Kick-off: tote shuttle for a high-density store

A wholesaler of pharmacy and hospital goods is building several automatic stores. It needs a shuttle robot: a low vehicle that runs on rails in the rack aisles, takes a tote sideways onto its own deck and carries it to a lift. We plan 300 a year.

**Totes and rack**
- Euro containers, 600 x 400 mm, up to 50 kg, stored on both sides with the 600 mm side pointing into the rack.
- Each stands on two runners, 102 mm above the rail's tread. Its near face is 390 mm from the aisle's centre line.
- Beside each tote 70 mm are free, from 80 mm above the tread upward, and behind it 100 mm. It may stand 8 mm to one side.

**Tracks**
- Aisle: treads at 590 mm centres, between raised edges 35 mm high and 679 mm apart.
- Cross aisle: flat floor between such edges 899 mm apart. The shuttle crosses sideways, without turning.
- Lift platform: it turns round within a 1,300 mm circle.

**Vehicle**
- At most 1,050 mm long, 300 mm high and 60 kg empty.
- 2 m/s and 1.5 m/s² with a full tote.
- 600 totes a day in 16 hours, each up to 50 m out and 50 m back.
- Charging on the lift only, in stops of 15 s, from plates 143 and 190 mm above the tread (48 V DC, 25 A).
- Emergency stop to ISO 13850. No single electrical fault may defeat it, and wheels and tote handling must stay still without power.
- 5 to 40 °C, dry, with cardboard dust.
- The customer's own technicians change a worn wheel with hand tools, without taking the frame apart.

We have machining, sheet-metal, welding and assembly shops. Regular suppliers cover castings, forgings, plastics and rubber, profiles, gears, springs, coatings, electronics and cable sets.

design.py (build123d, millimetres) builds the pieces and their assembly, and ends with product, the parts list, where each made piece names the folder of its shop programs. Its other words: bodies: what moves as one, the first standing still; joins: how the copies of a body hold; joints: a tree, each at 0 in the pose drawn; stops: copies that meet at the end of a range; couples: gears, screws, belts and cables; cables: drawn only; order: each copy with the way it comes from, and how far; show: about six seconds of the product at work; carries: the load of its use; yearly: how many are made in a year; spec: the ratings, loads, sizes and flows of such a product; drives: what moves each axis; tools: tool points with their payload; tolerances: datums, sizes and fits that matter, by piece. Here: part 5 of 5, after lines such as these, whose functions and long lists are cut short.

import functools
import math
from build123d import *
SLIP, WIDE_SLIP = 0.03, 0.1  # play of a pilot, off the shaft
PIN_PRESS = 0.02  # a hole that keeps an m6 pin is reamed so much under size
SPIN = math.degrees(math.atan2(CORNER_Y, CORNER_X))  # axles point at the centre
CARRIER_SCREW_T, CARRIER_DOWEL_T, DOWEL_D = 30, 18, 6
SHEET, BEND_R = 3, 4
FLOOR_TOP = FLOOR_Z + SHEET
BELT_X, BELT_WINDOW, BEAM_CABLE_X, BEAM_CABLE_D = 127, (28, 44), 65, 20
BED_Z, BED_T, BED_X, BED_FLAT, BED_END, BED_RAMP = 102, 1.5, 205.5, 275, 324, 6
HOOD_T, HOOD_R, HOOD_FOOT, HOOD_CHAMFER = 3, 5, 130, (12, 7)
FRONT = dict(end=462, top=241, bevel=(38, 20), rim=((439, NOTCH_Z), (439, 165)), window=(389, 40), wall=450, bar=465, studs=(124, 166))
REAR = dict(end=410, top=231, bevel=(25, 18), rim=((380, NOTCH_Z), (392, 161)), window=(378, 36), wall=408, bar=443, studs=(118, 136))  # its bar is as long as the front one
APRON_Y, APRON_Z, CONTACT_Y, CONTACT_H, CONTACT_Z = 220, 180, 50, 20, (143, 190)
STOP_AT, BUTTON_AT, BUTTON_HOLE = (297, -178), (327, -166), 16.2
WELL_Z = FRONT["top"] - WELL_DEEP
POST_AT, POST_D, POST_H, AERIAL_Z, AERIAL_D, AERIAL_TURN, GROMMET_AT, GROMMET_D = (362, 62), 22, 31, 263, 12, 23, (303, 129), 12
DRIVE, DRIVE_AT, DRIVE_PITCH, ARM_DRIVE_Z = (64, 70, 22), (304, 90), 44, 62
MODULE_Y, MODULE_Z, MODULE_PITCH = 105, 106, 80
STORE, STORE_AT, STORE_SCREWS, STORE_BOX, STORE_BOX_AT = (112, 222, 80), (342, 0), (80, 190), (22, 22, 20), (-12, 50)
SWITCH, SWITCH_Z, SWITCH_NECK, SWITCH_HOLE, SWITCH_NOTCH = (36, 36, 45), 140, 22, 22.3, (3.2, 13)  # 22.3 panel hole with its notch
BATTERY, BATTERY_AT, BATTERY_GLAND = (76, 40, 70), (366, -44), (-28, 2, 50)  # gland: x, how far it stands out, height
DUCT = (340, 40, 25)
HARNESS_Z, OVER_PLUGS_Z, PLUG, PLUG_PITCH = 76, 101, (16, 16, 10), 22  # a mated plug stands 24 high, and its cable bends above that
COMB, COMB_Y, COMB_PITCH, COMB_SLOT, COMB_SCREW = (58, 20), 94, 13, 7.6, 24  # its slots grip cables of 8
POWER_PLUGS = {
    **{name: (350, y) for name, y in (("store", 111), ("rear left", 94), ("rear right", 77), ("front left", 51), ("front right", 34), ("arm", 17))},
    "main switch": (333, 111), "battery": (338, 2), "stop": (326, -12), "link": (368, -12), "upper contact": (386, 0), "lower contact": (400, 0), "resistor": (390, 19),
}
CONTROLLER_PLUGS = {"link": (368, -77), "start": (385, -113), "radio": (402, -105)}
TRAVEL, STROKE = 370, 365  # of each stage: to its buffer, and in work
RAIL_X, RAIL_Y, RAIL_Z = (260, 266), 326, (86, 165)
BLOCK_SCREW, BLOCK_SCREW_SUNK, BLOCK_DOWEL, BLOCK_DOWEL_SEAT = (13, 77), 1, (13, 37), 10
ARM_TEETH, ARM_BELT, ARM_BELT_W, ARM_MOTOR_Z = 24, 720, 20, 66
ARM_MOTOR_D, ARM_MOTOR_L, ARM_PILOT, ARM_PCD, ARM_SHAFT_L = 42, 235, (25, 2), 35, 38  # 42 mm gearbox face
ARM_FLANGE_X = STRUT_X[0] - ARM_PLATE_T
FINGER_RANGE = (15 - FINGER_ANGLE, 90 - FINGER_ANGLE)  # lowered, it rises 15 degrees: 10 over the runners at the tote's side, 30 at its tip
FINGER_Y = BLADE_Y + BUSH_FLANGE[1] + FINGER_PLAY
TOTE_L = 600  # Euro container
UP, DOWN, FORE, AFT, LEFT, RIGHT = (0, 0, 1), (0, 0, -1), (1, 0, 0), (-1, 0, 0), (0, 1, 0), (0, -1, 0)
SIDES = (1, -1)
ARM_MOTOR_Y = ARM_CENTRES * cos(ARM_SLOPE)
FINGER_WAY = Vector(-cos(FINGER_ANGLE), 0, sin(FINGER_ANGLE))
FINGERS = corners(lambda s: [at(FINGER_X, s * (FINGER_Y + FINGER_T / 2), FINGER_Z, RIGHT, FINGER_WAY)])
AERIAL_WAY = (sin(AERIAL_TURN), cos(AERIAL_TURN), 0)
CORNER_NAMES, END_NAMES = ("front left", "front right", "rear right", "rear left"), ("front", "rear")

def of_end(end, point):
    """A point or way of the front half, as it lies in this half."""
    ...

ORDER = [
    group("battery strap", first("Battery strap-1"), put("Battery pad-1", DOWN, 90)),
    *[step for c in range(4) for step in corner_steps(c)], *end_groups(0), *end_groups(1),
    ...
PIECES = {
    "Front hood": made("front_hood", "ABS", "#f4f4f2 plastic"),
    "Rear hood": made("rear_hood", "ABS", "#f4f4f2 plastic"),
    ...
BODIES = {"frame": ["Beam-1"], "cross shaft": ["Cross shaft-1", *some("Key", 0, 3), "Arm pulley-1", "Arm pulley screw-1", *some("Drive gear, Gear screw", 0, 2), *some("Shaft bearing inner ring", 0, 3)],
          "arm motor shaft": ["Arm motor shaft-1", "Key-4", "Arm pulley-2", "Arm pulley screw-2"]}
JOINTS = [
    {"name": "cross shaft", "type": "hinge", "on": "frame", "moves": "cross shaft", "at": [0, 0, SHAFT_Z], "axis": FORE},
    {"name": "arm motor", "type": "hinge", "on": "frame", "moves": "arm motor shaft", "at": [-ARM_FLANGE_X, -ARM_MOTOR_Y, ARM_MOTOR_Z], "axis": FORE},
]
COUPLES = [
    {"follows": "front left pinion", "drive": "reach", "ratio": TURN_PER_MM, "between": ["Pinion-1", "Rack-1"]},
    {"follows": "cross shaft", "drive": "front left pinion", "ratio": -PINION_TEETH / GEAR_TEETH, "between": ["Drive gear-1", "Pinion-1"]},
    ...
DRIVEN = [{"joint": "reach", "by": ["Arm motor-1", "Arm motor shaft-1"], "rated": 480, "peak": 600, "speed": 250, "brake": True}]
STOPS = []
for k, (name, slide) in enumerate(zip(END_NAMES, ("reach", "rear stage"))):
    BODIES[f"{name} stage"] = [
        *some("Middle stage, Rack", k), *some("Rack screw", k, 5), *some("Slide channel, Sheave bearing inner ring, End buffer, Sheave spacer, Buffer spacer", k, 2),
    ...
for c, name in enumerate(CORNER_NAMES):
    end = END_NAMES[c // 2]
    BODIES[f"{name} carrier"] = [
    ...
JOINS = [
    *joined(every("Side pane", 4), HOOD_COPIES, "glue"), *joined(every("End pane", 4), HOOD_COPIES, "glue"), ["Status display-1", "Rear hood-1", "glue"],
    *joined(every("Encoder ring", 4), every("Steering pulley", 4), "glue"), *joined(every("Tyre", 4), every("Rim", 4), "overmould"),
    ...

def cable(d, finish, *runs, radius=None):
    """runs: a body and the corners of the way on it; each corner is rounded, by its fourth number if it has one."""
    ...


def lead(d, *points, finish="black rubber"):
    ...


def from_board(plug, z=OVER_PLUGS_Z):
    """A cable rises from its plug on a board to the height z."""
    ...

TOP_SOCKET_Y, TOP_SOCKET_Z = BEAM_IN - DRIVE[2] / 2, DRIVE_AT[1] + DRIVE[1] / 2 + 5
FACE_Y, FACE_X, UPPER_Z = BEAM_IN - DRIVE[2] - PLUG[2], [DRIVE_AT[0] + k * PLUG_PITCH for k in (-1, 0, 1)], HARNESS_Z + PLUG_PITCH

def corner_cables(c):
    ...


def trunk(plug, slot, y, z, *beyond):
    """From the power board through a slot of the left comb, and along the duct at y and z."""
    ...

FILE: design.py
def harness():
    plugs, plug_y, wall = POWER_PLUGS, FACE_Y + PLUG[2] / 2, FRONT["wall"] - SHEET
    motor_x, over_battery = ARM_MOTOR_L - 15 - ARM_FLANGE_X, FLOOR_TOP + BATTERY[2] + 14
    switch_x, beside_store, box_y = REAR["wall"] - SHEET - SWITCH[2] / 2, STORE[1] / 2 + 10, STORE_AT[1] + STORE_BOX_AT[1]
    aerial_end = Vector(*POST_AT, AERIAL_Z) + Vector(AERIAL_WAY) * 92
    contacts = [lead(6, *from_board(plugs[name], z), (wall - 26, plugs[name][1], z), finish=colour) for name, z, colour in zip(("lower contact", "upper contact"), CONTACT_Z, ("red rubber", "black rubber"))]
    return [
        *[lead(8, *from_board(plugs[name]), (FACE_X[0], plugs[name][1], OVER_PLUGS_Z), (FACE_X[0], s * FACE_Y, UPPER_Z)) for name, s in zip(CORNER_NAMES, SIDES)],
        trunk("rear left", 0, 172, 62, (-225, plug_y, HARNESS_Z), (PLUG[0] / 2 - FACE_X[0], plug_y, HARNESS_Z)),
        trunk("rear right", -1, 163, 62, (-230, 134, 74), (-281, 134, 74), (-281, 60, UPPER_Z), (-281, -FACE_Y, UPPER_Z)),
        trunk("store", 1, 163, 52, (-235, beside_store, 64), (-switch_x, beside_store, 64), (-switch_x, beside_store, SWITCH_Z), (-switch_x, SWITCH[1] / 2, SWITCH_Z)),
        lead(
            4, *from_board(plugs["main switch"], 89), (305, 126, 89), *[(x, COMB_Y + COMB[0] / 2 + 3, HARNESS_Z - 4) for x in (280, 245)], (210, 150, 52),
            *[(s * (DUCT[0] / 2 + 5), 172, 52) for s in SIDES], (-235, beside_store + 10, 60), *[(-switch_x - 10, y, z) for y, z in ((beside_store + 10, 60), (beside_store + 10, SWITCH_Z - 10), (SWITCH[1] / 2, SWITCH_Z - 10))],
            finish="grey rubber",
        ),
        lead(8, *[of_end(1, p) for p in ((STORE_AT[0] + STORE_BOX_AT[0] + STORE_BOX[0] / 2, box_y, SWITCH_Z - 6), (switch_x, box_y, SWITCH_Z), (switch_x, SWITCH[1] / 2, SWITCH_Z))], finish="red rubber"),
        lead(5, *from_board(plugs["battery"], FLOOR_TOP + BATTERY_GLAND[2]), (BATTERY_AT[0] + BATTERY_GLAND[0], BATTERY_AT[1] + BATTERY[1] / 2 + BATTERY_GLAND[1], FLOOR_TOP + BATTERY_GLAND[2])),
        lead(
            8, *from_board(plugs["arm"]), (298, plugs["arm"][1], OVER_PLUGS_Z), (298, -COMB_Y, HARNESS_Z), (245, -COMB_Y, HARNESS_Z), (150, -plug_y, HARNESS_Z),
            (60, -plug_y, ARM_DRIVE_Z + PLUG_PITCH), (16, -plug_y, ARM_DRIVE_Z + PLUG_PITCH),
        ),
        lead(5, (DRIVE[1] / 2 + 5, -168, ARM_DRIVE_Z), (BEAM_CABLE_X, -168, ARM_DRIVE_Z), (BEAM_CABLE_X, -215, ARM_DRIVE_Z), (motor_x, -245, ARM_MOTOR_Z), (motor_x, ARM_MOTOR_D / 2 + 1 - ARM_MOTOR_Y, ARM_MOTOR_Z), finish="orange rubber"),
        *contacts,
        lead(5, *from_board(plugs["resistor"], MODULE_Z), (400, MODULE_Y, MODULE_Z), (wall - 24, MODULE_Y, MODULE_Z)),
        lead(4, *from_board(plugs["stop"], 130), (STOP_AT[0], -100, 168), (*STOP_AT, 168), (*STOP_AT, WELL_Z - 28), finish="yellow rubber"),
        lead(5, *from_board(plugs["link"], over_battery), *from_board(CONTROLLER_PLUGS["link"], over_battery)[::-1], finish="grey rubber"),
        *[
            lead(2, *[(x + s * 1.5, y, z) for x, y, z in (*from_board(CONTROLLER_PLUGS["start"], 172), (BUTTON_AT[0], -125, 172), (*BUTTON_AT, 172), (*BUTTON_AT, WELL_Z - 28))], finish=colour)
            for s, colour in zip(SIDES, ("grey rubber", "blue rubber"))
        ],
        lead(4, *from_board(CONTROLLER_PLUGS["radio"], MODULE_Z), (wall - 24, -MODULE_Y, MODULE_Z), finish="grey rubber"),
        lead(3, *[of_end(1, (298, -168, z)) for z in (REAR["top"] - HOOD_T - 12, TOP_SOCKET_Z)], finish="grey rubber"),
        cable(2.5, "#b8babc rubber", ("frame", [
            (wall - 12, 12 - MODULE_Y, MODULE_Z + MODULE_PITCH / 2 - 7), (wall - 12, 12 - MODULE_Y, 175), (370, -60, 210), (*GROMMET_AT, 210), (*GROMMET_AT, AERIAL_Z),
            (294, 248, AERIAL_Z, 42), (376, 248, AERIAL_Z, 50), (*aerial_end + Vector(AERIAL_WAY) * 30, 40), aerial_end,
        ]), radius=20),
    ]


# Supply rails
#   48 V store (30 to 48 V), from the capacitor pack through the main switch in the rear wall, by the store cable (2 x 4 mm2, 150 C): 15 A working, 40 A peak, fused at 40 A.
#     The two roller contacts charge it with 25 A through an ideal diode and a switch on the power board, which opens at 49.5 V.
#     Above 51.6 V the braking resistor takes what the drives feed back; its cut-out turns the chopper off. The cells bear 54 V.
#   48 V drives: the store behind two DC stop relays in series, by five hybrid cables (2 x 1.5 mm2, two pins a pole), each with its own fuse: 15 A a corner, 10 A the arms.
#     The wheel motors are wound for 36 V: 2 m/s down to that, and 1.7 m/s on an empty store. Four corners at their peak take 33 A of a full store.
#   24 V logic: a 5 A converter on the power board, backed by the battery through the main switch's second pole (grey, 2 x 0.75 mm2); in the hybrid cables with CAN, and by the link cable to the controller.
#     Under 36 V the converter rests and the battery takes over, which leaves the store 6 kJ to drive to a charger. A parked shuttle sleeps: only controller and radio stay on.
#   24 V brakes and fingers: from the same converter or battery through two relays in series on the power board, one held in by each contact of the stop button, in the hybrid cables to the drives' brake supply pins.
# Each corner's drive takes its wheel motor with brake and encoder (orange, 9 A peak), its steering motor with encoder (3 A peak),
# its ring encoder, three distance sensors and half a light barrier (grey), and through a reach belt its finger motor (0.6 A of the brakes' 24 V, and CAN).
# The front left and rear right drives each read an arm's home sensor; the rear left one the load sensor, and it feeds the display.
# The fifth drive takes the arm motor with its brake and encoder (orange, 6.5 A peak).
# The stop button's two contacts (yellow) each hold in one relay of either pair and feed one safe-torque-off channel of all five drives.
# Either one alone cuts the drives' power, their torque and the supply of brakes and fingers, so that the five spring brakes close and the finger motors go dead. The controller reads both, and the voltage behind each relay, which shows a weld.
# It drives off only while both arms are home and both barriers across the bed's ends are clear. The load sensor looks into the bed's lane; the side sensors scan a slot as it comes up.
# The controller takes the start button and the radio, and the radio the aerial. There is no fan.
CABLES = [*[one_cable for c in range(4) for one_cable in corner_cables(c)], *harness()]


def all_corners(joint, value):
    return {f"{name} {joint}": value[c] if isinstance(value, list) else value for c, name in enumerate(CORNER_NAMES)}


SHOW = [
    {"move": {**all_corners("steering", SPIN - 90), **all_corners("finger", FINGER_RANGE[1])}, "seconds": 0.8},
    {"move": all_corners("wheel", [360, -360, -360, 360]), "seconds": 1.2},
    {"move": {"reach": -STROKE}, "seconds": 1.5},
    {"move": all_corners("finger", FINGER_RANGE[0]), "seconds": 0.4},
    {"move": {"reach": (FINGER_Y - TOTE_L / 2) / 2}, "seconds": 1.6},  # past home, which sets the tote in the bed's middle
    {"move": {"reach": 0, **all_corners("steering", SPIN)}, "seconds": 1},
]

# The rail and the gear block meet on two round dowels, so both hold these holes close
TOLERANCES = {
    name: {
        "general": "ISO 2768-mK",
        "features": [{"at": [x, s * BLOCK_DOWEL[0], BLOCK_DOWEL[1]], "d": d, "size": "H7", "position": zone} for s in SIDES],
    }
    for name, x, d, zone in (("Fixed rail", sum(RAIL_X) / 2, DOWEL_D + SLIP, 0.04), ("Gear block", RAIL_X[0] - BLOCK_DOWEL_SEAT / 2, DOWEL_D - PIN_PRESS, 0.02))
}

product = {
    "name": "Four-wheel-steered tote shuttle",
    "yearly": 300,
    "pieces": PIECES,
    "bodies": BODIES,
    "joins": JOINS,
    "joints": JOINTS,
    "stops": STOPS,
    "couples": COUPLES,
    "drives": DRIVEN,
    "tools": [{"on": "Bed-1", "at": [0, 0, BED_Z], "payload_kg": 50}],
    "carries": [{"on": ["Bed-1"], "newtons": 500}],
    "cables": CABLES,
    "order": ORDER,
    "show": SHOW,
    "tolerances": TOLERANCES,
    "spec": {
        "size": [918, 709, 272],  # over the guard bars and the swivelled wheels
        "grams": 50000,
        "volts": 48,
        "watts": 550,
        "loads": [{"on": "Finger-2", "newtons": 125, "way": RIGHT, "at": list(FINGERS[1].position + FINGER_WAY * 60)}],  # two fingers pull with 250 N; a full tote takes 150
    },
}
